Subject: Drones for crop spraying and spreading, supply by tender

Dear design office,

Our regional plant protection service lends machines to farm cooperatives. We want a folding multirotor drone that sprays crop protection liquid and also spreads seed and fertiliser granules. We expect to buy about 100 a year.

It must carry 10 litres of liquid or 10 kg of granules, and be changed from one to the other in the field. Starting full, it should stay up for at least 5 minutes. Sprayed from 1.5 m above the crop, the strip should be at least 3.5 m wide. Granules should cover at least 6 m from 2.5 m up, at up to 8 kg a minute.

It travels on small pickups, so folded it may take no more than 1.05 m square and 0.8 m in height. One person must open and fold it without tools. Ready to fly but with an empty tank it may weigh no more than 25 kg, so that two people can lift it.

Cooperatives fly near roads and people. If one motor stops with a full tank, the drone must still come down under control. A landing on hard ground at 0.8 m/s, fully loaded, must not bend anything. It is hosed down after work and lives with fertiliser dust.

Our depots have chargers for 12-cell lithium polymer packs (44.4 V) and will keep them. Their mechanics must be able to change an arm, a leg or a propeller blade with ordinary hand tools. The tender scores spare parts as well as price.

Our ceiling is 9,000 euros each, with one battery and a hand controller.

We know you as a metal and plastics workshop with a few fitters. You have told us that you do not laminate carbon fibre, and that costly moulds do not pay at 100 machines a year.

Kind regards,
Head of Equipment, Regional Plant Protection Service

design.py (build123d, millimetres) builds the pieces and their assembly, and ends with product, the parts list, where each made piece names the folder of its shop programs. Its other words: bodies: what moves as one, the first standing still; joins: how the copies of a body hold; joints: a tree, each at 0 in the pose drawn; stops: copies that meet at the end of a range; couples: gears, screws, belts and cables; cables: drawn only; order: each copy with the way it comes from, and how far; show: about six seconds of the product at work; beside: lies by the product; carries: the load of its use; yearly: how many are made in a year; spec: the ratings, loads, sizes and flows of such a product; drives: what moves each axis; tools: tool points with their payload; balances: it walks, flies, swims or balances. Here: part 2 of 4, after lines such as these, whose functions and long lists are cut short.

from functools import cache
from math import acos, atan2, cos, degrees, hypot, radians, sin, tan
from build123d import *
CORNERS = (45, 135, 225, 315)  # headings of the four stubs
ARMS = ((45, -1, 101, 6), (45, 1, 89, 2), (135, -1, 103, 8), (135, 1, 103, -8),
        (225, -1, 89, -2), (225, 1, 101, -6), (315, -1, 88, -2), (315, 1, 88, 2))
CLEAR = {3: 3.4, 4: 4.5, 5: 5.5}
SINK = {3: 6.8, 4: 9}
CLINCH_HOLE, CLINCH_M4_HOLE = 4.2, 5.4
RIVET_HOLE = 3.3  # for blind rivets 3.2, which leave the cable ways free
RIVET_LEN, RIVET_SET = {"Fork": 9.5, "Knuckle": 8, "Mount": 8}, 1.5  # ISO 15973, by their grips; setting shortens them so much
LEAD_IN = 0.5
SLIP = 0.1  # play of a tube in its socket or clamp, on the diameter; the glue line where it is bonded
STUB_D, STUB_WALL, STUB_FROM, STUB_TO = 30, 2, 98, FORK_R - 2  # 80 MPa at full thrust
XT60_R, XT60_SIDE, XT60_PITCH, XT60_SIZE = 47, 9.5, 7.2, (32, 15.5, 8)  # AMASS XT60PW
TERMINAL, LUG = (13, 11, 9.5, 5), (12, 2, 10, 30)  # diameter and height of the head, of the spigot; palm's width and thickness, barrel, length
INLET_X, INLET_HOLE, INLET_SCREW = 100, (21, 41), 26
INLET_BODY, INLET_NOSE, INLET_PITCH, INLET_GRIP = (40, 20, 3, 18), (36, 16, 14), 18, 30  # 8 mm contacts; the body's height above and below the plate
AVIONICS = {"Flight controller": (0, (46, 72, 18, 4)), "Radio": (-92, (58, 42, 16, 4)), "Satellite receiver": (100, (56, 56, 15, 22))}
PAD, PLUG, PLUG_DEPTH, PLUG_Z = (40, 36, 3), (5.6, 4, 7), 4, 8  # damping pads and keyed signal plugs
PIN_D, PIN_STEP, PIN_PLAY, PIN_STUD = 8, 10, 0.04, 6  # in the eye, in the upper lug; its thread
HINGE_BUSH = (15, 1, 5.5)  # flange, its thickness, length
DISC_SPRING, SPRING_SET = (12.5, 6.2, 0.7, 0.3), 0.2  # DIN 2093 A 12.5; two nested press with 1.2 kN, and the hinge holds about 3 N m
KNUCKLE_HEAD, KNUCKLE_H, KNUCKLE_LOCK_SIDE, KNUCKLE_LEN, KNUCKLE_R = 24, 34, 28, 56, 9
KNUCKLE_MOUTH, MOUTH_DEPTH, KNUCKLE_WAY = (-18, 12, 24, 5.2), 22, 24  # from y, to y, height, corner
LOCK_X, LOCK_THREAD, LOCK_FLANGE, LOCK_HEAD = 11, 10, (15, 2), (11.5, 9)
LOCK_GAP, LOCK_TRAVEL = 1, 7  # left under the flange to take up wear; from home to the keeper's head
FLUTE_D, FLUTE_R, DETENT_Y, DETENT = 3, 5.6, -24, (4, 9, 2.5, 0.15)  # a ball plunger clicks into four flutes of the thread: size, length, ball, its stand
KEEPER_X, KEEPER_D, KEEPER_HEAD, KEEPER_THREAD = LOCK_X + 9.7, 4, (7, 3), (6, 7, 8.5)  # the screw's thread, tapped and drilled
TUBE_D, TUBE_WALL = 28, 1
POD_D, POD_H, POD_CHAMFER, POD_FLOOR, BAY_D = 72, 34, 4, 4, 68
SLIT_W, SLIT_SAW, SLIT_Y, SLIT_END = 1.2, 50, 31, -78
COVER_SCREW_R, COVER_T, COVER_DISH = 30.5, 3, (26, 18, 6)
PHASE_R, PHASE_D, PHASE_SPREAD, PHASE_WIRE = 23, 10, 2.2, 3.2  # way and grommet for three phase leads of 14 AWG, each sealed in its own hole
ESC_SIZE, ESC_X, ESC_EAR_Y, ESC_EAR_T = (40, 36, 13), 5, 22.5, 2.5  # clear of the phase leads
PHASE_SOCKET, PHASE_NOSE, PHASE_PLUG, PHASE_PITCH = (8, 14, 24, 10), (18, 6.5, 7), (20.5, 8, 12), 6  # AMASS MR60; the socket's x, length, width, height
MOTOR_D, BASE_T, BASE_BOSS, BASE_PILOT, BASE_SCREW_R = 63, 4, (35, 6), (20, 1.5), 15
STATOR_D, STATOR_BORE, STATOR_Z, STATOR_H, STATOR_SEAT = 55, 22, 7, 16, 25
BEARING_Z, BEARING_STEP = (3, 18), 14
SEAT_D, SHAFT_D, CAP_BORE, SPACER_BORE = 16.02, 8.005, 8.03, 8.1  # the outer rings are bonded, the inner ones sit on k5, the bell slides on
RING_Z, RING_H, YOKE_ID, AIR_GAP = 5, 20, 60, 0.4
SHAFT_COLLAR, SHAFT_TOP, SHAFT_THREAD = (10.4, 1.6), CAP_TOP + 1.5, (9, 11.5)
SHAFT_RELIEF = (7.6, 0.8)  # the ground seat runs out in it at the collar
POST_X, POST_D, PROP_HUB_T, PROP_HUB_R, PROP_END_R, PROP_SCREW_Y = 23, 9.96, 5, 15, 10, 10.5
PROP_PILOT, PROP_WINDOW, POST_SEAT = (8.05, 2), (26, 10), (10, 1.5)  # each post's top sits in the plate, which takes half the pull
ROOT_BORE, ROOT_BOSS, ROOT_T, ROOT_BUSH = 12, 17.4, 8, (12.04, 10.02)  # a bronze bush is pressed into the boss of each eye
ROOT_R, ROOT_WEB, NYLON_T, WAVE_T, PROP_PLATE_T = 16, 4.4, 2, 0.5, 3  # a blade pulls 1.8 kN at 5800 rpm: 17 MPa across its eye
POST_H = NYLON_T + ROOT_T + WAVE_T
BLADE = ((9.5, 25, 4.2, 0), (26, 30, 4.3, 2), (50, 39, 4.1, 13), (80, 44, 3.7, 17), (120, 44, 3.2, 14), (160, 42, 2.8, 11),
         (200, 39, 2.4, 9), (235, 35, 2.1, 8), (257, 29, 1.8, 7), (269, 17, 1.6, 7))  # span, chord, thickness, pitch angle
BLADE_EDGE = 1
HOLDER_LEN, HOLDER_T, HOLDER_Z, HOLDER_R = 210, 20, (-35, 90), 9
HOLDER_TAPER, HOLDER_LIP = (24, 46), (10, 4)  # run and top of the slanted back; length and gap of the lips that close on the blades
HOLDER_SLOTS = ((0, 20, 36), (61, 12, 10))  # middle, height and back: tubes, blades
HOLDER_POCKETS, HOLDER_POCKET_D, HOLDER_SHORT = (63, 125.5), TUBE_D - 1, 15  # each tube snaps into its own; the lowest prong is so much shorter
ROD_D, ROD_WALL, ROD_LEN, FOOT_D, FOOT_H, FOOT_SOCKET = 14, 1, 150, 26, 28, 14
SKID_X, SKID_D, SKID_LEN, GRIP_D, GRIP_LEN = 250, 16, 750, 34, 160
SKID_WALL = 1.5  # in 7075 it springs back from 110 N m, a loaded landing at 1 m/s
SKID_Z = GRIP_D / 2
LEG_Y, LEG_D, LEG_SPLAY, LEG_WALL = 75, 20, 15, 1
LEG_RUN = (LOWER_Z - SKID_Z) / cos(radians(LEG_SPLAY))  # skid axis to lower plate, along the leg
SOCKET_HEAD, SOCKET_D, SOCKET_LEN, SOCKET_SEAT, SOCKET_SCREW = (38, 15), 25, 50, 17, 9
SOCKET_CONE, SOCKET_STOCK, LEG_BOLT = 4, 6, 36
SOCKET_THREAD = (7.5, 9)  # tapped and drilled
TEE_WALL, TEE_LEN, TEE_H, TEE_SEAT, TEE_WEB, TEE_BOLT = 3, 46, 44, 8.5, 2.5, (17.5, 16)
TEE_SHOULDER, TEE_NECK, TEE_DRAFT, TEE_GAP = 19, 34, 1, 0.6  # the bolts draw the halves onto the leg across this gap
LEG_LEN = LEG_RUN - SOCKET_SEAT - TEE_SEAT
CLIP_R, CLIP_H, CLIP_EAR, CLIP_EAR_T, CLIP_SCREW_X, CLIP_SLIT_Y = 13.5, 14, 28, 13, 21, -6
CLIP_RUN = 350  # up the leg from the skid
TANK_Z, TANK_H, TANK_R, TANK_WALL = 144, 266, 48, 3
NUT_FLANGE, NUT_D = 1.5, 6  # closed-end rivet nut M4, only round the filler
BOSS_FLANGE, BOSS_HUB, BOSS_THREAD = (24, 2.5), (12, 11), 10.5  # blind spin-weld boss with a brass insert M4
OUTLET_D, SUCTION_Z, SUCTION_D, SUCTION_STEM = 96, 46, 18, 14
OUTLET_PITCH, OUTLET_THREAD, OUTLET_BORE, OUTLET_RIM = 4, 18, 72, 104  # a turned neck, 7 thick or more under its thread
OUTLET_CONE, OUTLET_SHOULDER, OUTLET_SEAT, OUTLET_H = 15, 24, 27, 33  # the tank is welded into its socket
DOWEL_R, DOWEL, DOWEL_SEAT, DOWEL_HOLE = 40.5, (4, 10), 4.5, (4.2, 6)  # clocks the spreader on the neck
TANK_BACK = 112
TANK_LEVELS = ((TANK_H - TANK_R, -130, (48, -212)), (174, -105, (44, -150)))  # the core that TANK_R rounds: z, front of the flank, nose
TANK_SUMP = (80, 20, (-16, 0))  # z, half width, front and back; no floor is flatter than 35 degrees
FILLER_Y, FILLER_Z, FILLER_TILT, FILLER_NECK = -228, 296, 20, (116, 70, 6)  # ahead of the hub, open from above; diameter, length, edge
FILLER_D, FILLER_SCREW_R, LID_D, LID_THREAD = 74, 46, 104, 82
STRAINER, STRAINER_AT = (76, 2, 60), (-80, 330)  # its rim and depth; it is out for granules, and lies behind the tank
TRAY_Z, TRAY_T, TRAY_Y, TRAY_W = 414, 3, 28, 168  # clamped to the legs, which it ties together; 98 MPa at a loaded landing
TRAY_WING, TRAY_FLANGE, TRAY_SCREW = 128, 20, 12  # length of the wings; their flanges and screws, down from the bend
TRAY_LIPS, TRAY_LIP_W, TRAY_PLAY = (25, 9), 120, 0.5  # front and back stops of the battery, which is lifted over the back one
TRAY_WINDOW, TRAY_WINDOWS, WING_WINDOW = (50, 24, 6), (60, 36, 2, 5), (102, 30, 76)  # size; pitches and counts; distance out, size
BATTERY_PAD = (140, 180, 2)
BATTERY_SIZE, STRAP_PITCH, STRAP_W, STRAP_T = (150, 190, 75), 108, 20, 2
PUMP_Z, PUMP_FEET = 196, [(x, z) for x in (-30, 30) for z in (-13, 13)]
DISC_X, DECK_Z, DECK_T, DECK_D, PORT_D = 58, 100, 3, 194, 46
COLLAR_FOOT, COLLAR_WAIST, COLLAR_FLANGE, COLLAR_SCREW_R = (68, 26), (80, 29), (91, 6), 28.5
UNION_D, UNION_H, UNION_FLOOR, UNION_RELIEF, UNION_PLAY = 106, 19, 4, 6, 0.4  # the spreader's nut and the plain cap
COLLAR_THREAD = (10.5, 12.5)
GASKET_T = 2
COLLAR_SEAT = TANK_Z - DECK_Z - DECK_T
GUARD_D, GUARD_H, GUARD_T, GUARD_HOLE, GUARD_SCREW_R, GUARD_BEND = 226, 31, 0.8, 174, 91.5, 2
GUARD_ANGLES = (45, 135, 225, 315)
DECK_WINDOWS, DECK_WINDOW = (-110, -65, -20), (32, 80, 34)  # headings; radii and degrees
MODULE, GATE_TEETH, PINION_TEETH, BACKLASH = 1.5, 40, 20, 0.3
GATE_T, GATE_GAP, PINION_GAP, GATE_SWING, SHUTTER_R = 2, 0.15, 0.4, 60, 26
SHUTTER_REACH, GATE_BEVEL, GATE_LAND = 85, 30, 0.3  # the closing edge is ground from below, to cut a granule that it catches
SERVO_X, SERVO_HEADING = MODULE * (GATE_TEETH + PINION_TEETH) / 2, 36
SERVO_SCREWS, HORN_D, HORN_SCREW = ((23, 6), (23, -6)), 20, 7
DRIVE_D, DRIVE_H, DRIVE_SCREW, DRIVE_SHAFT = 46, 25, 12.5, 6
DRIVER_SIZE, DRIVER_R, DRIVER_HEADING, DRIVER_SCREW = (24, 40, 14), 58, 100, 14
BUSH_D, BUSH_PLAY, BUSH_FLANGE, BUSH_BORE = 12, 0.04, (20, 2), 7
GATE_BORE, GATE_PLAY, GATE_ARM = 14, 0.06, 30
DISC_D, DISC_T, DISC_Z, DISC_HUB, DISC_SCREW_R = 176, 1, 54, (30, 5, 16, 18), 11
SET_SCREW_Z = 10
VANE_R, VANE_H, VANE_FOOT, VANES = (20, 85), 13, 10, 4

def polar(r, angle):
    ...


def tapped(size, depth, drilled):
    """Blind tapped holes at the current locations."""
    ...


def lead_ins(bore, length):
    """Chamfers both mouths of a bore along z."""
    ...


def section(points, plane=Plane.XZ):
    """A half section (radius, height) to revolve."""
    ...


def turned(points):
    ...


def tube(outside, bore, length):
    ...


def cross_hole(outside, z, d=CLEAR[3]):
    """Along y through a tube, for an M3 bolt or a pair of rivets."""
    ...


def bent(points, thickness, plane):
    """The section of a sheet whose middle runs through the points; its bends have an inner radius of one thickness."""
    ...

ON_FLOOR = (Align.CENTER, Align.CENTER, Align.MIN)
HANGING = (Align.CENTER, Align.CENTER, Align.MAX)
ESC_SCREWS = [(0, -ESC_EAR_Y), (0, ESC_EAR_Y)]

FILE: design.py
@cache
def make_motor_shaft():
    r, (collar_d, collar_h), (relief_d, relief), foot = SHAFT_D / 2, SHAFT_COLLAR, SHAFT_RELIEF, BEARING_Z[0]
    with BuildPart() as p:
        revolve(section([(0, foot - collar_h), (collar_d / 2, foot - collar_h), (collar_d / 2, foot), (relief_d / 2, foot), (relief_d / 2, foot + relief),
                         (r, foot + relief), (r, SHAFT_TOP - 0.4), (r - 0.4, SHAFT_TOP), (0, SHAFT_TOP)]), Axis.Z)
        with Locations((0, 0, SHAFT_TOP)):
            tapped(4, *SHAFT_THREAD)
    return p.part


# ================================================================ propeller
def lozenge(waist_r, end_r):
    """Two small ends on the blade pivots, run tangent into a round middle."""
    lean = degrees(acos((waist_r - end_r) / POST_X))
    (x0, y0), (x1, y1) = polar(waist_r, lean), polar(end_r, lean)
    with BuildSketch() as s:
        with BuildLine():
            ThreePointArc((-x0, y0), (0, waist_r), (x0, y0))
            Line((x0, y0), (POST_X + x1, y1))
            ThreePointArc((POST_X + x1, y1), (POST_X + end_r, 0), (POST_X + x1, -y1))
            Line((POST_X + x1, -y1), (x0, -y0))
            ThreePointArc((x0, -y0), (0, -waist_r), (-x0, -y0))
            Line((-x0, -y0), (-POST_X - x1, -y1))
            ThreePointArc((-POST_X - x1, -y1), (-POST_X - end_r, 0), (-POST_X - x1, y1))
            Line((-POST_X - x1, y1), (-x0, y0))
        make_face()
    return s.sketch


@cache
def make_propeller_hub():
    with BuildPart() as p:
        extrude(lozenge(PROP_HUB_R, PROP_END_R), PROP_HUB_T)
        with Locations((-POST_X, 0, PROP_HUB_T), (POST_X, 0, PROP_HUB_T)):
            Cylinder(POST_D / 2, POST_H + POST_SEAT[1], align=ON_FLOOR)
        chamfer(p.edges().group_by(Axis.Z)[-1], LEAD_IN)
        with Locations((-POST_X, 0), (POST_X, 0)):
            Hole(4 / 2)
        with Locations((0, -PROP_SCREW_Y), (0, PROP_SCREW_Y)):
            Hole(CLEAR[3] / 2)
        Hole(CLEAR[4] / 2)
        Cylinder(PROP_PILOT[0] / 2, PROP_PILOT[1], align=ON_FLOOR, mode=Mode.SUBTRACT)
    return p.part


@cache
def make_propeller_plate():
    with BuildPart() as p:
        with BuildSketch():
            add(lozenge(PROP_END_R + 1.5, PROP_END_R))
            with Locations((-POST_X, 0), (POST_X, 0)):
                Circle(CLEAR[4] / 2, mode=Mode.SUBTRACT)
            SlotOverall(*PROP_WINDOW, mode=Mode.SUBTRACT)
        extrude(amount=PROP_PLATE_T)
        with Locations((-POST_X, 0), (POST_X, 0)):
            Cylinder(POST_SEAT[0] / 2, POST_SEAT[1], align=ON_FLOOR, mode=Mode.SUBTRACT)
    return p.part


def aerofoil(span, chord, thickness, angle, sense):
    """A blade's section; its leading edge lies toward sense * y."""
    at = lambda along, up: (sense * along * chord, along * chord * tan(radians(angle)) + up)
    edge, swell = BLADE_EDGE / 2, thickness - BLADE_EDGE
    crown = 0.5 + 0.25 * min(angle / 7, 1)  # even at the root, cambered beyond it
    with BuildSketch(Plane.YZ.offset(span)) as s:
        with BuildLine():
            Spline(at(0.5, edge), at(0.4, edge + 0.6 * crown * swell), at(0.15, edge + crown * swell), at(-0.2, edge + 0.7 * crown * swell), at(-0.5, edge))
            Line(at(-0.5, edge), at(-0.5, -edge))
            Spline(at(-0.5, -edge), at(0.15, -edge - (1 - crown) * swell), at(0.5, -edge))
            Line(at(0.5, -edge), at(0.5, edge))
        make_face()
    return s.sketch


def blade(sense):
    """Blades are weighed and fitted in pairs that agree within 0.05 g."""
    with BuildPart() as p:
        loft([aerofoil(*row, sense) for row in BLADE])
        Cylinder(ROOT_R, ROOT_WEB)
        Cylinder(ROOT_BOSS / 2, ROOT_T)
        Hole(ROOT_BORE / 2)
    return p.part


@cache
def make_blade_ccw():
    return blade(1)


@cache
def make_blade_cw():
    with BuildPart() as p:
        add(mirror(make_blade_ccw(), Plane.XZ, mode=Mode.PRIVATE))
    return p.part


@cache
def make_blade_holder():
    """A foam comb that is pushed over two tubes and four blades; x = 0 is its back, y is up."""
    with BuildPart() as p:
        with BuildSketch() as s:
            (low, high), (run, knee), (lip, gap) = HOLDER_Z, HOLDER_TAPER, HOLDER_LIP
            short = HOLDER_SHORT - HOLDER_LEN
            Polygon((-HOLDER_LEN, 0), (short, 0), (short, low), (-run, low), (0, knee), (0, high), (-HOLDER_LEN, high), align=None)
            fillet([v for v in s.vertices() if v.Y != 0], HOLDER_R)
            for (middle, height, back), mouth in zip(HOLDER_SLOTS, (-HOLDER_LEN - TUBE_D, lip - HOLDER_LEN)):
                with Locations(((mouth - back) / 2, middle)):
                    SlotOverall(-mouth - back, height, mode=Mode.SUBTRACT)
            with Locations([(-x, 0) for x in HOLDER_POCKETS]):
                Circle(HOLDER_POCKET_D / 2, mode=Mode.SUBTRACT)
            with Locations((-HOLDER_LEN, HOLDER_SLOTS[1][0])):
                Rectangle(4 * lip, gap, mode=Mode.SUBTRACT)
            fillet([v for v in s.vertices() if min(abs(v.X + HOLDER_LEN), abs(v.X - short)) < 0.01 and low + HOLDER_R + 1 < v.Y < high - HOLDER_R - 1], 4)
        extrude(amount=HOLDER_T)
    return p.part


# ================================================================ nozzle rods and landing gear
FOOT_OUTSIDE = [(FOOT_D / 2, 0), (FOOT_D / 2, -3), (ROD_D / 2 + 2, -12), (ROD_D / 2 + 2, -FOOT_H)]


@cache
def make_rod_foot():
    with BuildPart() as p:
        revolve(section([(0, 0), *FOOT_OUTSIDE, (0, -FOOT_H)]), Axis.Z)
        with Locations(Plane((0, 0, -FOOT_H), z_dir=(0, 0, -1))):
            CounterSinkHole((ROD_D + SLIP) / 2, ROD_D / 2 + 0.45, FOOT_SOCKET, 90)
        Hole(5 / 2)
    return p.part


@cache
def make_nozzle_rod():
    return tube(ROD_D, ROD_D - 2 * ROD_WALL, ROD_LEN)


@cache
def make_leg_socket():
    """The leg's axis is z; the face against the lower plate passes through the origin."""
    head_d, head_h = SOCKET_HEAD
    face = Plane.XY.rotated((0, LEG_SPLAY, 0))
    with BuildPart() as p:
        revolve(section([(0, SOCKET_STOCK), (head_d / 2, SOCKET_STOCK), (head_d / 2, -head_h), (SOCKET_D / 2, -head_h - SOCKET_CONE),
                         (SOCKET_D / 2, -SOCKET_LEN), (0, -SOCKET_LEN)]), Axis.Z)
        split(bisect_by=face, keep=Keep.BOTTOM)
        with Locations(Plane((0, 0, -SOCKET_LEN), z_dir=(0, 0, -1))):
            CounterSinkHole((LEG_D + SLIP) / 2, LEG_D / 2 + 0.55, SOCKET_LEN - SOCKET_SEAT, 90)
        with Locations(face):
            with GridLocations(2 * SOCKET_SCREW, 2 * SOCKET_SCREW, 2, 2):
                tapped(4, *SOCKET_THREAD)
        add(cross_hole(SOCKET_D, -LEG_BOLT), mode=Mode.SUBTRACT)
    return p.part


@cache
def make_leg():
    with BuildPart() as p:
        add(tube(LEG_D, LEG_D - 2 * LEG_WALL, LEG_LEN))
        add(cross_hole(LEG_D, LEG_RUN - TEE_SEAT - LEG_BOLT), mode=Mode.SUBTRACT)
    return p.part


@cache
def make_skid():
    return tube(SKID_D, SKID_D - 2 * SKID_WALL, SKID_LEN)


@cache
def make_skid_sleeve():
    return tube(GRIP_D, SKID_D, GRIP_LEN)


def tee_tubes(wall):
    """The skid along x and the leg along y, with a wall round them; their axes lie in the middle of the gap."""
    skid_r, leg_r = SKID_D / 2 + wall, LEG_D / 2 + wall
    middle = Plane.XY.offset(-TEE_GAP / 2)
    with BuildPart() as p:
        with Locations(middle):
            Cylinder(skid_r, TEE_LEN + 2, rotation=(0, 90, 0))
        revolve(section([(0, 1), (skid_r - 0.5, 1), (leg_r, TEE_SEAT), (leg_r, TEE_H + 1), (0, TEE_H + 1)], middle), Axis(middle.origin, (0, 1, 0)))
    return p.part


@cache
def make_tee_half():
    with BuildSketch() as web:
        foot, side = -SKID_D / 2 - TEE_WALL - 0.6, LEG_D / 2 + TEE_WALL + 0.6
        Polygon((-TEE_LEN / 2, foot), (TEE_LEN / 2, foot), (TEE_LEN / 2, TEE_SHOULDER), (side, TEE_NECK), (side, TEE_H),
                (-side, TEE_H), (-side, TEE_NECK), (-TEE_LEN / 2, TEE_SHOULDER), align=None)
    with BuildPart() as p:
        add(tee_tubes(TEE_WALL))
        extrude(web.sketch, LEG_D, taper=TEE_DRAFT, mode=Mode.INTERSECT)
        extrude(web.sketch, TEE_WEB, taper=TEE_DRAFT)
        add(tee_tubes(0), mode=Mode.SUBTRACT)
        with Locations((-TEE_BOLT[0], TEE_BOLT[1]), TEE_BOLT):
            Hole(CLEAR[3] / 2)
    return p.part


@cache
def make_tank_clamp():
    """A slit ring round the leg (z); one screw draws it shut and holds the tank or the battery tray, which lies toward -y."""
    with BuildPart() as p:
        with BuildSketch() as s:
            Circle(CLIP_R)
            with Locations((0, -CLIP_R)):
                Rectangle(CLIP_EAR, CLIP_EAR_T, align=Align.MIN)
            fillet([v for v in s.vertices() if 12 < v.X < CLIP_R and v.Y > -1], 3.1)
            Circle((LEG_D + SLIP) / 2, mode=Mode.SUBTRACT)
            with Locations((0, CLIP_SLIT_Y)):
                Rectangle(CLIP_EAR, SLIT_W, align=(Align.MIN, Align.CENTER), mode=Mode.SUBTRACT)
        extrude(amount=CLIP_H / 2, both=True)
        lead_ins(LEG_D + SLIP, CLIP_H)
        with Locations(Plane((CLIP_SCREW_X, 0, 0), z_dir=(0, 1, 0))):
            Hole(CLEAR[4] / 2)
    return p.part


# ================================================================ tank
def leg_place(sx, sy, run=0):
    """On a leg's axis, run above the skid: z up the leg, x away from the tank."""
    return Pos(sx * SKID_X, sy * LEG_Y, SKID_Z) * Rot(0, 0, 90 - 90 * sx) * Rot(0, -LEG_SPLAY, 0) * Pos(0, 0, run)


def clamp_place(sx, sy, run=CLIP_RUN):
    """The ear of each clamp points to the other leg of its side."""
    return leg_place(sx, sy, run) * Rot(0, 0, -90) * Rot(0, 90 - 90 * sx * sy, 0)


def clamp_screw(at, inside):
    """On a clamp's screw, so far inside its face; z points away from the tank."""
    return at * Pos(CLIP_SCREW_X, -CLIP_R - inside, 0) * Rot(-90, 0, 0)


def inside_legs(z, inset):
    """The x, at the height z, of a plane that runs so far inside the legs' axes."""
    return SKID_X - (z - SKID_Z) * tan(radians(LEG_SPLAY)) - inset / cos(radians(LEG_SPLAY))


LEGS = [(sx, sy) for sx in (1, -1) for sy in (1, -1)]
TANK_BOSSES = [*(Pos(0, 0, -TANK_Z) * clamp_screw(clamp_place(*leg), BOSS_FLANGE[1]) for leg in LEGS),
               *(Pos(x, TANK_BACK, PUMP_Z + z) * Rot(-90, 0, 0) for x, z in PUMP_FEET)]
FILLER = Pos(0, FILLER_Y, FILLER_Z) * Rot(FILLER_TILT, 0, 0)
FILLER_NUTS = [FILLER * Pos(*polar(FILLER_SCREW_R, a)) for a in CORNERS]
SUCTION = Pos(0, OUTLET_D / 2, SUCTION_Z) * Rot(-90, 0, 0)
TANK_HOLES = ((TANK_BOSSES, BOSS_HUB[0]), (FILLER_NUTS, NUT_D), ([SUCTION], SUCTION_D))


def tank_form(wall, stub=0):
    """The tank as a solid, less wall all round; its outlet is moulded shut. Its flanks run parallel to the legs."""
    flank = lambda z: inside_legs(TANK_Z + z, CLIP_R + BOSS_FLANGE[1] + TANK_R)
    (sump_z, sump_x, sump_ys), (neck_d, neck_len, edge) = TANK_SUMP, FILLER_NECK
    with BuildPart() as neck:
        with Locations(FILLER * Pos(0, 0, -wall)):
            Cylinder(neck_d / 2 - wall, neck_len - wall, align=HANGING)
        fillet(neck.faces().sort_by(Axis.Z)[-1].edges(), edge - wall)
    with BuildPart() as p:
        corners = [(side * x, y, z) for z, front, nose in TANK_LEVELS for x, y in ((flank(z), TANK_BACK - TANK_R), (flank(z), front), nose) for side in (-1, 1)]
        ConvexPolyhedron(corners + [(x, y, sump_z) for x in (-sump_x, sump_x) for y in sump_ys], align=None)
        offset(amount=TANK_R - wall)
        with Locations((0, 0, OUTLET_SEAT - stub)):
            Cylinder(OUTLET_D / 2 - wall, sump_z - OUTLET_SEAT + stub, align=ON_FLOOR)
        add(neck.part)
    return p.part


@cache
def make_tank():
    with BuildPart() as p:
        add(tank_form(0))
        add(tank_form(TANK_WALL, stub=1), mode=Mode.SUBTRACT)
        for places, d in (([FILLER], FILLER_D), *TANK_HOLES):
            with Locations(places):
                Hole(d / 2, 2 * TANK_WALL)
    return p.part


NECK_OUTSIDE = [(OUTLET_D / 2 - 2, 0), (OUTLET_D / 2, 2), (OUTLET_D / 2, OUTLET_SHOULDER), (OUTLET_RIM / 2, OUTLET_SHOULDER), (OUTLET_RIM / 2, OUTLET_H)]
NECK_INSIDE = [(OUTLET_D / 2 + 1, OUTLET_H), (OUTLET_D / 2, OUTLET_H - 1), (OUTLET_D / 2, OUTLET_SEAT), (OUTLET_D / 2 - TANK_WALL, OUTLET_SEAT),
               (OUTLET_BORE / 2, OUTLET_CONE), (OUTLET_BORE / 2, 0)]


@cache
def make_tank_neck():
    """Socket-welded to the tank in a jig that sets the dowel's hole. It carries the spreader or the cap."""
    with BuildPart() as p:
        revolve(section(NECK_OUTSIDE + NECK_INSIDE), Axis.Z)
        with Locations(Plane((-DOWEL_R, 0, 0), z_dir=(0, 0, -1))):
            Hole(DOWEL_HOLE[0] / 2, DOWEL_HOLE[1])
    return p.part


@cache
def make_filler_gasket():
    """Inside the ring of rivet nuts, whose flanges stop its squeeze at a quarter."""
    return tube(FILLER_D + 8, FILLER_D, GASKET_T)


STRAP_X, STRAP_YS = BATTERY_SIZE[0] / 2 + STRAP_T / 2, (TRAY_Y - STRAP_PITCH / 2, TRAY_Y + STRAP_PITCH / 2)
TRAY_KNEE = inside_legs(TRAY_Z + TRAY_T / 2, CLIP_R + TRAY_T / 2)  # bends, in the middle of the sheet
TRAY_ENDS = [TRAY_Y + side * (BATTERY_SIZE[1] / 2 + TRAY_PLAY + TRAY_T / 2) for side in (-1, 1)]
TRAY_RUN = hypot(SKID_X - TRAY_KNEE, TRAY_Z + TRAY_T / 2 - SKID_Z) * cos(atan2(SKID_X - TRAY_KNEE, TRAY_Z + TRAY_T / 2 - SKID_Z) - radians(LEG_SPLAY)) - TRAY_SCREW
TRAY_NUTS = [Pos(0, 0, -TRAY_Z) * clamp_screw(clamp_place(*leg, TRAY_RUN), TRAY_T) for leg in LEGS]
WING_SECTION = [(TRAY_KNEE + TRAY_FLANGE * sin(radians(LEG_SPLAY)), TRAY_T / 2 - TRAY_FLANGE * cos(radians(LEG_SPLAY))), (TRAY_KNEE, TRAY_T / 2)]


def tray_windows():
    with BuildSketch() as s:
        with Locations((0, TRAY_Y)):
            with GridLocations(*TRAY_WINDOWS):
                RectangleRounded(*TRAY_WINDOW)
        with GridLocations(2 * WING_WINDOW[0], 0, 2, 1):
            RectangleRounded(*WING_WINDOW[1:], TRAY_WINDOW[2])
        with Locations([(x, y) for x in (-STRAP_X, STRAP_X) for y in STRAP_YS]):
            SlotOverall(STRAP_W + 5, 4.5, rotation=90)
    return s.sketch


@cache
def make_battery_tray():
    middle, (front, back) = TRAY_T / 2, TRAY_ENDS
    with BuildPart() as p:
        with BuildSketch():
            with Locations((0, TRAY_Y)):
                Rectangle(TRAY_W, back - front - 3 * TRAY_T)
        extrude(amount=TRAY_T)
        extrude(bent([*WING_SECTION, *((-x, z) for x, z in WING_SECTION[::-1])], TRAY_T, Plane.XZ), TRAY_WING / 2, both=True)
        extrude(bent([(front, TRAY_LIPS[0]), (front, middle), (back, middle), (back, TRAY_LIPS[1])], TRAY_T, Plane.YZ), TRAY_LIP_W / 2, both=True)
        extrude(tray_windows(), TRAY_T, mode=Mode.SUBTRACT)
        with Locations(TRAY_NUTS):
            Cylinder(CLINCH_M4_HOLE / 2, TRAY_T, align=ON_FLOOR, mode=Mode.SUBTRACT)
    return p.part


# ================================================================ spreader
COLLAR_UNDER = COLLAR_SEAT - COLLAR_FLANGE[1]
COLLAR_OUTSIDE = [(COLLAR_FOOT[0] / 2, 0), (COLLAR_FOOT[0] / 2, COLLAR_FOOT[1]), (COLLAR_WAIST[0] / 2, COLLAR_WAIST[1]), (COLLAR_WAIST[0] / 2, COLLAR_UNDER),
                  (COLLAR_FLANGE[0] / 2, COLLAR_UNDER), (COLLAR_FLANGE[0] / 2, COLLAR_SEAT)]
COLLAR_FUNNEL = [(OUTLET_BORE / 2, COLLAR_SEAT), (PORT_D / 2, 18), (PORT_D / 2, 0)]
UNION_BORE = COLLAR_WAIST[0] + UNION_PLAY
UNION_SECTION = [(UNION_D / 2 - 1, -UNION_FLOOR), (UNION_D / 2, 1 - UNION_FLOOR), (UNION_D / 2, UNION_H), (OUTLET_D / 2 + LEAD_IN, UNION_H), (OUTLET_D / 2, UNION_H - LEAD_IN),
                 (OUTLET_D / 2, UNION_RELIEF), (OUTLET_D / 2 + 0.3, UNION_RELIEF), (OUTLET_D / 2 + 0.3, 0)]
COLLAR_SCREWS = [polar(COLLAR_SCREW_R, a) for a in CORNERS]
GUARD_SCREWS = [polar(GUARD_SCREW_R, a) for a in GUARD_ANGLES]
DISC_SCREWS = [polar(DISC_SCREW_R, a) for a in (60, 180, 300)]


@cache
def make_spreader_collar():
    """A union nut draws its flange against the tank's neck, in place of the cap that is used for spraying."""
    with BuildPart() as p:
        revolve(section(COLLAR_OUTSIDE + COLLAR_FUNNEL), Axis.Z)
        with Locations([Plane((x, y, 0), z_dir=(0, 0, -1)) for x, y in COLLAR_SCREWS]):
            tapped(3, *COLLAR_THREAD)
        with Locations((-DOWEL_R, 0, COLLAR_SEAT)):
            Hole(DOWEL[0] / 2, DOWEL_SEAT)
    return p.part


@cache
def make_union_nut():
    return turned([(UNION_BORE / 2, -UNION_FLOOR), *UNION_SECTION, (UNION_BORE / 2, 0)])


@cache
def make_outlet_cap():
    """The union nut with a closed floor."""
    return turned([(0, -UNION_FLOOR), *UNION_SECTION, (0, 0)])


@cache
def make_cap_gasket():
    return tube(OUTLET_D, OUTLET_D - 10, GASKET_T)


SERVO_AT, DRIVER_AT = Rot(0, 0, SERVO_HEADING) * Pos(SERVO_X, 0), Rot(0, 0, DRIVER_HEADING) * Pos(DRIVER_R, 0)
DRIVER_SCREWS = [(0, -DRIVER_SCREW), (0, DRIVER_SCREW)]
DRIVE_SCREWS = [(0, -DRIVE_SCREW), (0, DRIVE_SCREW),
                *(tuple((at * Pos(x, y)).position)[:2] for at, screws in ((SERVO_AT, SERVO_SCREWS), (DRIVER_AT, DRIVER_SCREWS)) for x, y in screws)]
DECK_SINKS = [*((x - DISC_X, y) for x, y in COLLAR_SCREWS), *DRIVE_SCREWS]


def sector(inner, outer, sweep):
    with BuildSketch() as s:
        Circle(outer)
        Circle(inner, mode=Mode.SUBTRACT)
        Polygon((0, 0), polar(2 * outer, -sweep / 2), polar(2 * outer, sweep / 2), align=None, mode=Mode.INTERSECT)
        fillet([v for v in s.vertices() if abs(v.Y) > 0.1], 4)
    return s.sketch


@cache
def make_spreader_deck():
    """The disc's axis is z; the tank's outlet lies toward -x."""
    with BuildPart() as p:
        with BuildSketch():
            Circle(DECK_D / 2)
            for at, d in (((0, 0), BUSH_D), ((-DISC_X, 0), PORT_D), (polar(SERVO_X, SERVO_HEADING), HORN_D + 2)):
                with Locations(at):
                    Circle(d / 2, mode=Mode.SUBTRACT)
            with Locations(GUARD_SCREWS):
                Circle(CLEAR[3] / 2, mode=Mode.SUBTRACT)
            for heading in DECK_WINDOWS:
                add(sector(*DECK_WINDOW), rotation=heading, mode=Mode.SUBTRACT)
        extrude(amount=DECK_T)
        with Locations([Plane((x, y, 0), z_dir=(0, 0, -1)) for x, y in DECK_SINKS]):
            CounterSinkHole(CLEAR[3] / 2, SINK[3] / 2, None, 90)
    return p.part


@cache
def make_spreader_guard():
    """A spun cone that hangs under the deck, z = 0."""
    with BuildPart() as p:
        with BuildSketch(Plane.XZ):
            with BuildLine():
                FilletPolyline((GUARD_HOLE / 2, -GUARD_T / 2), (DECK_D / 2 + 1, -GUARD_T / 2), (GUARD_D / 2, -GUARD_H), radius=GUARD_BEND + GUARD_T / 2)
            trace(line_width=GUARD_T)
        revolve(axis=Axis.Z)
        with Locations(GUARD_SCREWS):
            Hole(CLEAR[3] / 2, 2 * GUARD_T)
    return p.part


def gear(teeth, numbers, first=0):
    """An involute gear of 20 degrees, with only the teeth that are numbered."""
    pitch_r = MODULE * teeth / 2
    base_r, root_r, tip_r = pitch_r * cos(radians(20)), pitch_r - 1.25 * MODULE, pitch_r + MODULE
    involute = lambda r: degrees(tan(acos(base_r / r)) - acos(base_r / r))
    half = lambda r: 90 / teeth - degrees(BACKLASH / 4 / pitch_r) + involute(pitch_r) - involute(r)
    radii = (max(base_r, root_r), pitch_r, tip_r)
    with BuildSketch() as tooth:
        with BuildLine():
            for side in (-1, 1):
                ThreePointArc(*(polar(r, side * half(r)) for r in radii))
                Line(polar(root_r - 1, side * half(radii[0])), polar(radii[0], side * half(radii[0])))
            Line(polar(tip_r, -half(tip_r)), polar(tip_r, half(tip_r)))
            Line(polar(root_r - 1, -half(radii[0])), polar(root_r - 1, half(radii[0])))
        make_face()
    with BuildSketch() as s:
        Circle(root_r)
        for n in numbers:
            add(tooth.sketch, rotation=first + n * 360 / teeth)
    return s.sketch


def gate_outline():
    """Toothed sector, arm and shutter, whose straight edge leads as it shuts."""
    with BuildSketch() as s:
        add(gear(GATE_TEETH, range(-9, 3), SERVO_HEADING))
        with Locations((-DISC_X, 0)):
            Circle(SHUTTER_R)
            Rectangle(2 * SHUTTER_R, SHUTTER_R, align=(Align.CENTER, Align.MIN))
        Rectangle(DISC_X, GATE_ARM, align=(Align.MAX, Align.CENTER))
        Circle(SHUTTER_REACH, mode=Mode.INTERSECT)
        Circle(GATE_BORE / 2, mode=Mode.SUBTRACT)
    return s.sketch


@cache
def make_gate():
    with BuildPart() as p:
        extrude(gate_outline(), GATE_T)
        run = (GATE_T - GATE_LAND) / tan(radians(GATE_BEVEL))
        with BuildSketch(Plane.YZ.offset(SHUTTER_R - DISC_X)):
            Polygon((SHUTTER_R - run, 0), (SHUTTER_R, 0), (SHUTTER_R, GATE_T - GATE_LAND), align=None)
        extrude(amount=-DISC_X, mode=Mode.SUBTRACT)
    return p.part


@cache
def make_gate_pinion():
    with BuildPart() as p:
        with BuildSketch():
            add(gear(PINION_TEETH, range(PINION_TEETH), 180 / PINION_TEETH))
            with Locations((0, -HORN_SCREW), (0, HORN_SCREW)):
                Circle(CLEAR[3] / 2, mode=Mode.SUBTRACT)
        extrude(amount=GATE_T)
    return p.part


BUSH_STEP = GATE_T + GATE_GAP
BUSH_H = BUSH_STEP + DECK_T - 0.1
BUSH_OUTSIDE = [((BUSH_D - BUSH_PLAY) / 2 - 0.3, BUSH_H), ((BUSH_D - BUSH_PLAY) / 2, BUSH_H - 0.3), ((BUSH_D - BUSH_PLAY) / 2, BUSH_STEP),
                ((GATE_BORE - GATE_PLAY) / 2, BUSH_STEP), ((GATE_BORE - GATE_PLAY) / 2, 0), (BUSH_FLANGE[0] / 2, 0), (BUSH_FLANGE[0] / 2, -BUSH_FLANGE[1])]


@cache
def make_gate_bush():
    """Bonded into the deck up to its step; the gate turns on it and rides on its flange."""
    return turned([*BUSH_OUTSIDE, (BUSH_BORE / 2, -BUSH_FLANGE[1]), (BUSH_BORE / 2, BUSH_H)][::-1])


@cache
def make_disc_hub():
    flange_d, flange_t, boss_d, height = DISC_HUB
    with BuildPart() as p:
        revolve(section([(0, 0), (flange_d / 2, 0), (flange_d / 2, flange_t), (boss_d / 2, flange_t), (boss_d / 2, height), (0, height)]), Axis.Z)
        Hole(DRIVE_SHAFT / 2)
        with Locations(DISC_SCREWS):
            Hole(3 / 2)
        with Locations(Plane((boss_d / 2, 0, SET_SCREW_Z), z_dir=(1, 0, 0))):
            Hole(4 / 2, boss_d / 2)
    return p.part


@cache
def make_spreader_disc():
    """A screw through its middle holds it up against the end of the shaft."""
    with BuildPart() as p:
        with BuildSketch():
            Circle(DISC_D / 2)
            with Locations((0, 0), *DISC_SCREWS):
                Circle(CLEAR[3] / 2, mode=Mode.SUBTRACT)
        extrude(amount=DISC_T)
    return p.part


VANE_SECTION = [(-VANE_FOOT, DISC_T / 2), (0, DISC_T / 2), (0, VANE_H)]


@cache
def make_vane():
    with BuildPart() as p:
        extrude(bent(VANE_SECTION, DISC_T, Plane.YZ.offset(VANE_R[0])), VANE_R[1] - VANE_R[0], dir=(1, 0, 0))
    return p.part


# ================================================================ standard parts
def screw(d, length, head, key, key_depth):
    with BuildPart() as p:
        revolve(section([(0, -length), (0.38 * d, -length), (d / 2, 0.12 * d - length), *head]), Axis.Z)
        with BuildSketch(Plane.XY.offset(head[-1][1])):
            RegularPolygon(key / 2, 6, major_radius=False)
        extrude(amount=-key_depth, mode=Mode.SUBTRACT)
    return p.part


@cache
def cap_screw(d, length):  # ISO 4762
    r, key = {3: (2.75, 2.5), 4: (3.5, 3), 6: (5, 5)}[d]
    return screw(d, length, [(d / 2, 0), (r, 0), (r, 0.9 * d), (0.9 * r, d), (0, d)], key, 0.55 * d)


@cache
def button_screw(d, length):  # ISO 7380
    r, h = 0.95 * d, 0.55 * d
    return screw(d, length, [(d / 2, 0), (r, 0), (r, 0.15 * h), (0.9 * r, 0.4 * h), (0.42 * r, h), (0, h)], {3: 2, 4: 2.5, 5: 3}[d], 0.6 * h)


@cache
def sunk_screw(d, length):  # ISO 10642
    return screw(d, length, [(d / 2, -0.62 * d), (1.12 * d, 0), (0, 0)], {3: 2, 4: 2.5}[d], 0.44 * d)


@cache
def make_set_screw():
    return screw(4, 5, [(2, 0), (0, 0)], 2, 1.95)


@cache
def lock_nut(d):  # ISO 10511
    flats, hexagon, height = {3: (5.5, 2.4, 4), 6: (10, 5.2, 7)}[d]
    with BuildPart() as p:
        with BuildSketch():
            RegularPolygon(flats / 2, 6, major_radius=False)
        extrude(amount=hexagon)
        Cylinder(0.46 * flats, height, align=ON_FLOOR)
        Hole(d / 2)
    return p.part


@cache
def clinch_nut(d):
    shank, body, height = {3: (CLINCH_HOLE, 6.3, 1.5), 4: (CLINCH_M4_HOLE, 7.9, 2)}[d]
    return turned([(d / 2, -0.9), (shank / 2, -0.9), (shank / 2, 0), (body / 2, 0), (body / 2, height), (d / 2, height)])


@cache
def make_rivet_nut():
    return turned([(0, -13), (NUT_D / 2, -13), (NUT_D / 2, 0), (4.5, 0), (4.5, NUT_FLANGE), (2, NUT_FLANGE), (2, -11.5), (0, -11.5)])


@cache
def make_blind_rivet(length):
    return turned([(0, RIVET_SET - length), (RIVET_HOLE / 2, RIVET_SET - length), (RIVET_HOLE / 2, 0), (3, 0), (3, 0.3), (1.8, 1.1), (0, 1.1)])


@cache
def make_dowel():  # ISO 2338
    d, length = DOWEL
    return turned([(0, 0), (d / 2 - 0.4, 0), (d / 2, 0.4), (d / 2, length - 0.4), (d / 2 - 0.4, length), (0, length)])

@cache
def make_hinge_bush():
    flange_d, flange_t, length = HINGE_BUSH
    bore, outside = PIN_D / 2, PIN_STEP / 2 + 0.015
    return turned([(bore, -length), (outside, -length), (outside, -flange_t), (flange_d / 2, -flange_t), (flange_d / 2, 0), (bore, 0)])


@cache
def make_disc_spring():
    """As it is when free."""
    outside, bore, thickness, cone = DISC_SPRING
    return turned([(bore / 2, -cone - thickness), (outside / 2, -thickness), (outside / 2, 0), (bore / 2, -cone)])


@cache
def make_lock_detent():
    """Its ball, whose tip is z = 0, stands pressed in on the crest of the lock screw's thread."""
    d, length, ball, stand = DETENT
    with BuildPart() as p:
        with Locations((0, 0, stand + length)):
            add(screw(d, length, [(d / 2, 0), (0, 0)], 2, 2))
        with Locations((0, 0, ball / 2)):
            Sphere(ball / 2)
    return p.part


@cache
def make_lock_keeper():
    """A shoulder screw whose head stops the lock screw's flange."""
    (head_d, head_h), shoulder = KEEPER_HEAD, LOCK_GAP + LOCK_FLANGE[1] + LOCK_TRAVEL
    return screw(3, KEEPER_THREAD[0], [(1.5, 0), (KEEPER_D / 2, 0), (KEEPER_D / 2, shoulder), (head_d / 2, shoulder), (head_d / 2, shoulder + head_h), (0, shoulder + head_h)], 2, 2)


@cache
def make_tank_boss():
    (flange_d, flange_t), (hub_d, hub_len) = BOSS_FLANGE, BOSS_HUB
    floor = flange_t - BOSS_THREAD
    return turned([(0, -hub_len), (hub_d / 2, -hub_len), (hub_d / 2, 0), (flange_d / 2, 0), (flange_d / 2, flange_t), (2, flange_t), (2, floor), (0, floor)])


ring = cache(tube)


# ================================================================ bought units
PUSH_FIT = 0.05  # interference of plugs and push-in fittings


@cache
def make_stator():
    """24 wound teeth on a laminated ring."""
    with BuildPart() as p:
        with BuildSketch():
            Circle(STATOR_D / 2)
            Circle(STATOR_BORE / 2, mode=Mode.SUBTRACT)
            with PolarLocations(STATOR_D / 2, 24, 7.5):
                Rectangle(18, 0.8, mode=Mode.SUBTRACT)
        extrude(amount=STATOR_H)
        with BuildSketch(Plane.XY.offset(-2.3)):
            with PolarLocations(22.3, 24):
                Rectangle(7, 3.8)
        extrude(amount=STATOR_H + 4.6)
    return p.part


@cache
def make_magnet_ring():
    """28 magnets in a steel yoke."""
    with BuildPart() as p:
        with BuildSketch(Plane.XY.offset(STATOR_Z - RING_Z)):
            Circle(YOKE_ID / 2 + 0.5)
            Circle(STATOR_D / 2 + AIR_GAP, mode=Mode.SUBTRACT)
            with PolarLocations(YOKE_ID / 2, 28):
                Rectangle(6, 1, mode=Mode.SUBTRACT)
        extrude(amount=STATOR_H)
        add(tube(MOTOR_D, YOKE_ID, RING_H))
    return p.part


@cache
def case(length, width, height, corner=4):
    with BuildPart() as p:
        with BuildSketch():
            RectangleRounded(length, width, corner)
        extrude(amount=height)
        chamfer(p.edges().group_by(Axis.Z)[-1], min(1, height / 4))
    return p.part


@cache
def make_speed_controller():
    with BuildPart() as p:
        with BuildSketch():
            SlotCenterToCenter(2 * ESC_EAR_Y, 8, rotation=90)
            with Locations(ESC_SCREWS):
                Circle(CLEAR[3] / 2, mode=Mode.SUBTRACT)
        extrude(amount=ESC_EAR_T)
        with Locations((ESC_X, 0)):
            add(case(*ESC_SIZE, 6))
        x, *size = PHASE_SOCKET
        with Locations((x, 0, ESC_SIZE[2])):
            Box(*size, align=(Align.MIN, Align.CENTER, Align.MIN))
        with Locations(PHASE_AT):
            add(make_phase_plug(PUSH_FIT), mode=Mode.SUBTRACT)
    return p.part


PHASE_HOLES = [polar(PHASE_SPREAD, a) for a in (120, 0, -120)]
PHASE_AT = Plane.YZ.offset(PHASE_SOCKET[0]).location * Pos(0, ESC_SIZE[2] + PHASE_SOCKET[3] / 2)


@cache
def make_phase_plug(less=0):
    """Keyed, with three contacts; it is soldered on once the leads are through their grommet."""
    with BuildPart() as p:
        Box(PHASE_NOSE[0] - less, PHASE_NOSE[1] - less, PHASE_NOSE[2], align=ON_FLOOR)
        chamfer(p.edges().filter_by(Axis.Z).group_by(Axis.X)[-1], 2)
        Box(*PHASE_PLUG, align=HANGING)
    return p.part


@cache
def make_phase_grommet():
    """Closes the way from the vented motor down into the pod."""
    with BuildPart() as p:
        Cylinder((PHASE_D + 0.3) / 2, POD_FLOOR + BASE_T, align=ON_FLOOR)
        with Locations(PHASE_HOLES):
            Hole(PHASE_WIRE / 2)
    return p.part


@cache
def make_cover_plug():
    r = CLEAR[5] / 2 + 0.4
    return turned([(0, -1), (4, -1), (4.5, 0), (r, 0), (r, COVER_T + 1), (0, COVER_T + 1)])


@cache
def make_arm_grommet():
    """Pushed into the tube's end, it lines the knuckle's hole where the cables slide as the arm folds."""
    bore, spigot, body, wall = KNUCKLE_WAY / 2 - 2, KNUCKLE_WAY / 2, TUBE_D / 2 - TUBE_WALL + 0.4, KNUCKLE_HEAD - MOUTH_DEPTH
    return turned([(bore + 1, -wall), (spigot, -wall), (spigot, 0), (body, 0), (body, 4), (bore + 1, 4), (bore, 3), (bore, 1 - wall)])


def rotor_socket(heading, hand):
    sx, sy = (1 if v > 0 else -1 for v in polar(1, heading))
    return 23 * sx, 23 * sy + 4 * hand * sx, 90 - 90 * sx


SOCKETS = {  # x, y and the way each faces
    "Flight controller": {**{f"rotor {i + 1}": rotor_socket(*arm[:2]) for i, arm in enumerate(ARMS)},
                          **{use: (14 - 7 * k, 36, 90) for k, use in enumerate(("servo", "disc", "satellites", "pump", "meter"))},
                          **{use: (x, -36, -90) for use, x in (("5 V", -14), ("radio", 0), ("volts", 7), ("battery", 14))}},
    "Radio": {"radio out": (0, 21, 90), "radio 5 V": (-20, 21, 90)},
    "Satellite receiver": {"satellites out": (0, -28, -90)},
}


def socket_place(x, y, heading):
    """The floor of a socket; z points out of it."""
    return Pos(x, y, PLUG_Z) * Rot(0, 0, heading) * Plane.YZ.offset(-PLUG_DEPTH).location


@cache
def make_signal_plug(less=0):
    with BuildPart() as p:
        Box(PLUG[0] - less, PLUG[1] - less, PLUG[2], align=ON_FLOOR)
        chamfer(p.edges().filter_by(Axis.Z).group_by(Axis.Y)[-1], 1)
    return p.part


@cache
def avionics(name):
    with BuildPart() as p:
        add(case(*AVIONICS[name][1]))
        with Locations([socket_place(*at) for at in SOCKETS[name].values()]):
            add(make_signal_plug(PUSH_FIT), mode=Mode.SUBTRACT)
    return p.part


@cache
def make_arm_plug():
    """A mated XT60 pair that lies on the board; its two legs stand at x = 0."""
    length, width, height = XT60_SIZE
    with BuildPart() as p:
        with Locations((-2, 0)):
            Box(length, width, height, align=(Align.MIN, Align.CENTER, Align.MIN))
        chamfer(p.edges().filter_by(Axis.X).group_by(Axis.Y)[0], 2)
    return p.part


@cache
def make_battery_socket():
    (length, width, above, below), (nose_l, nose_w, nose_h) = INLET_BODY, INLET_NOSE
    with BuildPart() as p:
        with BuildSketch():
            SlotOverall(2 * INLET_SCREW + 12, width + 4)
            with GridLocations(2 * INLET_SCREW, 0, 2, 1):
                Circle(CLEAR[3] / 2, mode=Mode.SUBTRACT)
        extrude(amount=-3)
        with BuildSketch(Plane.XY.offset(above)):
            RectangleRounded(length, width, 4)
        extrude(amount=-above - below)
        with BuildSketch(Plane.XY.offset(-below)):
            RectangleRounded(nose_l - PUSH_FIT, nose_w - PUSH_FIT, 3)
        extrude(amount=nose_h, mode=Mode.SUBTRACT)
    return p.part


@cache
def make_battery_plug():
    """With the thumb latch on its outer side."""
    with BuildPart() as p:
        with BuildSketch():
            RectangleRounded(*INLET_NOSE[:2], 3)
        extrude(amount=INLET_NOSE[2])
        with BuildSketch():
            RectangleRounded(*INLET_BODY[:2], 4)
        extrude(amount=-INLET_GRIP)
        with Locations((0, -INLET_BODY[1] / 2, -4)):
            Box(12, 2, 24, align=(Align.CENTER, Align.MAX, Align.CENTER))
    return p.part


@cache
def make_power_terminal():
    head_d, head_h, spigot_d, spigot_len = TERMINAL
    return turned([(0, -spigot_len), (spigot_d / 2, -spigot_len), (spigot_d / 2, 0), (head_d / 2, 0), (head_d / 2, head_h), (3, head_h), (3, 1), (0, 1)])


@cache
def make_cable_lug():
    width, thickness, barrel, length = LUG
    with BuildPart() as p:
        with BuildSketch():
            with Locations((width / 2, 0)):
                SlotCenterToCenter(width, width)
            Circle(3.2, mode=Mode.SUBTRACT)
        extrude(amount=thickness)
        with BuildSketch(Plane.YZ.offset(width)):
            with Locations((0, barrel / 2 - 0.5)):
                Circle(barrel / 2)
        extrude(amount=length - width)
    return p.part


PANEL_THREAD, COUPLING, OUTLET_DROP = (16, 9), (15, -3, -11), 34  # diameter and length; diameter, from and to; plate to cable


@cache
def make_panel_socket():
    (d, length), (coupling_d, start, end) = PANEL_THREAD, COUPLING
    return turned([(0, end), (coupling_d / 2, end), (coupling_d / 2, start), (10, start), (10, 0), (d / 2, 0), (d / 2, length), (0, length)])


@cache
def make_panel_nut():
    with BuildPart() as p:
        with BuildSketch():
            RegularPolygon(9.5, 6, major_radius=False)
            Circle(PANEL_THREAD[0] / 2, mode=Mode.SUBTRACT)
        extrude(amount=4)
    return p.part


@cache
def make_panel_plug():
    coupling_d, start, end = COUPLING
    return turned([(0, -OUTLET_DROP), (5, -OUTLET_DROP), (7, -26), (7, -17), (9.5, -17), (9.5, start - 1), (coupling_d / 2, start - 1), (coupling_d / 2, end), (0, end)])


ARM_CABLE, ARM_SIGNAL = (8, 4.5, -1.5), (2, 3, 6)  # diameter, and where they lie in the stub


@cache
def make_stub_seal():
    """A slit rubber plug that closes round two arms' cables and keeps water out of the hub; its top is -x."""
    r = STUB_D / 2 - STUB_WALL + 0.8
    with BuildPart() as p:
        revolve(section([(0, -1.5), (STUB_D / 2, -1.5), (STUB_D / 2, 0), (r, 0), (r, 6), (0, 6)]), Axis.Z)
        for d, y, z in (ARM_CABLE, ARM_SIGNAL):
            with Locations((-z, -y), (-z, y)):
                Hole(d / 2)
    return p.part


HOSE_D = 8


@cache
def hose_tie(d):
    """Round a tube along x and the hose that lies under it."""
    with BuildSketch(Plane.YZ) as held:
        drop, lean = (d + HOSE_D) / 2, degrees(acos((d - HOSE_D) / (d + HOSE_D))) - 90
        (x0, y0), (x1, y1) = polar(d / 2, lean), polar(HOSE_D / 2, lean)
        with BuildLine():
            ThreePointArc((x0, y0), (0, d / 2), (-x0, y0))
            Line((-x0, y0), (-x1, y1 - drop))
            ThreePointArc((-x1, y1 - drop), (0, -drop - HOSE_D / 2), (x1, y1 - drop))
            Line((x1, y1 - drop), (x0, y0))
        make_face()
    with BuildPart() as p:
        extrude(offset(held.sketch, 1, mode=Mode.PRIVATE), 1.8, both=True)
        extrude(held.sketch, 1.8, both=True, mode=Mode.SUBTRACT)
    return p.part


@cache
def make_battery_strap():
    height = BATTERY_SIZE[2] + BATTERY_PAD[2] + TRAY_T
    with BuildPart() as p:
        with BuildSketch(Plane.XZ):
            with Locations((0, height / 2)):
                RectangleRounded(BATTERY_SIZE[0] + 2 * STRAP_T, height + 2 * STRAP_T, STRAP_T)
                Rectangle(BATTERY_SIZE[0], height, mode=Mode.SUBTRACT)
        extrude(amount=STRAP_W / 2, both=True)
        with Locations((-STRAP_X - STRAP_T, 0, height / 2)):  # the buckle, and the end that is pulled back through it
            Box(2 * STRAP_T, STRAP_W + 6, 14)
            Box(STRAP_T, STRAP_W, height / 2 - 2, align=ON_FLOOR)
    return p.part


@cache
def make_filler_ring():
    """Flange and threaded neck, with a ledge for the strainer."""
    r, rim, ledge = FILLER_D / 2 - 1, STRAINER[0] / 2 + 0.2, 19 - STRAINER[1]
    with BuildPart() as p:
        revolve(section([(r, 0), (LID_D / 2 - 1, 0), (LID_D / 2 - 1, 3), (LID_THREAD / 2, 3), (LID_THREAD / 2, 19), (rim, 19), (rim, ledge), (r, ledge)]), Axis.Z)
        with Locations([polar(FILLER_SCREW_R, a) for a in CORNERS]):
            Hole(CLEAR[4] / 2)
    return p.part


@cache
def make_strainer():
    (rim_d, rim_t, depth), r = STRAINER, FILLER_D / 2 - 1.5
    return turned([(r - 1, 0), (rim_d / 2, 0), (rim_d / 2, rim_t), (r, rim_t), (r - 8, depth), (0, depth), (0, depth - 1), (r - 9, depth - 1)])


@cache
def make_tank_lid():
    with BuildPart() as p:
        revolve(section([(LID_THREAD / 2, 7), (LID_D / 2, 7), (LID_D / 2, 19), (LID_D / 2 - 4, 23), (14, 24), (13, 28), (1, 28), (1, 19), (LID_THREAD / 2, 19)]), Axis.Z)
        with PolarLocations(LID_D / 2 + 9, 12):
            Hole(12)
    return p.part


@cache
def make_pump():
    """z = 0 lies against the tank; the motor stands toward -y, the diaphragm head toward +y."""
    with BuildPart() as p:
        with BuildSketch():
            RectangleRounded(76, 46, 5)
            with Locations(PUMP_FEET):
                Circle(CLEAR[4] / 2, mode=Mode.SUBTRACT)
        extrude(amount=2.5)
        with BuildSketch(Plane.XZ.offset(45)):
            with Locations((0, 26)):
                Circle(24)
        extrude(amount=-80)
        with BuildSketch(Plane.XZ.offset(-35)):
            with Locations((0, 27)):
                RectangleRounded(52, 50, 9)
        extrude(amount=-43)
        with Locations((0, 60, 27)):
            Cylinder(6, 76, rotation=(0, 90, 0))
    return p.part


@cache
def make_flow_meter():
    with BuildPart() as p:
        Cylinder(9, 56, align=ON_FLOOR)
        with Locations((0, 0, 28)):
            Cylinder(16, 24, rotation=(0, 90, 0))
        for z in (0, 46):
            with Locations((0, 0, z)):
                Cylinder(6 - PUSH_FIT / 2, 10, align=ON_FLOOR, mode=Mode.SUBTRACT)
    return p.part


@cache
def hose_tee(stem):
    """A push-in Y: its stem points to -z, two sockets to +z."""
    with BuildPart() as p:
        Cylinder(stem / 2, 20, align=HANGING)
        with BuildSketch():
            SlotOverall(31, 15)
        extrude(amount=10)
        with Locations((-8, 0, 10), (8, 0, 10)):
            Cylinder(7, 16, align=ON_FLOOR)
    return p.part


@cache
def make_outlet_bush():
    """A top-hat grommet, whose wall the fitting squeezes by a fifth."""
    inside, outside = SUCTION_STEM / 2 - 0.2, SUCTION_D / 2 + 0.3
    return turned([(inside, -6), (outside, -6), (outside, 0), (12, 0), (12, 2), (inside, 2)])


@cache
def make_tank_outlet():
    """Its barb catches behind the bush."""
    r = SUCTION_STEM / 2
    return turned([(5, -10), (r - 0.6, -10), (r + 0.6, -6), (r, -6), (r, 2), (11, 2), (11, 5), (9.5, 5),
                   (9.5, 22), (10.5, 22), (10.5, 25), (6, 25), (6, 10), (5, 10)])


@cache
def make_nozzle_body():
    """Spigot for the rod, hose inlet toward +x, diaphragm check valve toward -x."""
    with BuildPart() as p:
        revolve(section([(0, 14), (ROD_D / 2 - ROD_WALL - SLIP, 14), (ROD_D / 2 - ROD_WALL - SLIP, 0), (10, 0), (10, -36), (7.5, -36), (7.5, -50), (0, -50)]), Axis.Z)
        with Locations(Plane((0, 0, -18), z_dir=(-1, 0, 0))):
            Cylinder(8, 16, align=ON_FLOOR)
            with Locations((0, 0, 14)):
                Cylinder(13, 12, align=ON_FLOOR)
            Cylinder(6.5, 20, align=HANGING)
        with Locations((17, 0, -18)):
            Cylinder(6.5, 18, align=ON_FLOOR)
    return p.part


@cache
def make_nozzle_cap():
    with BuildPart() as p:
        revolve(section([(7.5, -40), (12, -40), (17, -48), (17, -56), (8, -60), (5, -66), (0.6, -66), (0.6, -50), (7.5, -50)]), Axis.Z)
        with Locations((-17, 0, -51), (17, 0, -51)):
            Box(8, 7, 9)
    return p.part


@cache
def make_disc_motor():
    with BuildPart() as p:
        Cylinder(DRIVE_D / 2, DRIVE_H, align=ON_FLOOR)
        chamfer(p.edges().sort_by(Axis.Z)[-1], 2)
        Cylinder(DRIVE_SHAFT / 2, 16, align=ON_FLOOR, mode=Mode.SUBTRACT)
        with Locations((0, -DRIVE_SCREW), (0, DRIVE_SCREW)):
            Cylinder(1.5, 7, align=ON_FLOOR, mode=Mode.SUBTRACT)
    return p.part


SHAFT_DROP, END_THREAD = DECK_Z + DECK_T - DISC_Z - DISC_T, 7


@cache
def make_disc_motor_shaft():
    drop = SHAFT_DROP
    with BuildPart() as p:
        with Locations((0, 0, 15)):
            Cylinder(DRIVE_SHAFT / 2 - 0.01, 15 + drop, align=HANGING)
        with Locations((DRIVE_SHAFT / 2 - 0.5, 0, -drop)):
            Box(2, 6, 20, align=(Align.MIN, Align.CENTER, Align.MIN), mode=Mode.SUBTRACT)
        with Locations((0, 0, -drop)):
            Cylinder(1.5, END_THREAD, align=ON_FLOOR, mode=Mode.SUBTRACT)
    return p.part


@cache
def make_disc_driver():
    with BuildPart() as p:
        add(case(*DRIVER_SIZE))
        with Locations(DRIVER_SCREWS):
            Cylinder(1.5, 7, align=ON_FLOOR, mode=Mode.SUBTRACT)
    return p.part


@cache
def make_gate_servo():
    with BuildPart() as p:
        with BuildSketch():
            with Locations((9, 0)):
                RectangleRounded(42, 24, 3)
        extrude(amount=38)
        chamfer(p.edges().group_by(Axis.Z)[-1], 2)
        Cylinder(3, 8, align=ON_FLOOR, mode=Mode.SUBTRACT)
        with Locations(SERVO_SCREWS):
            Cylinder(1.5, 7, align=ON_FLOOR, mode=Mode.SUBTRACT)
    return p.part
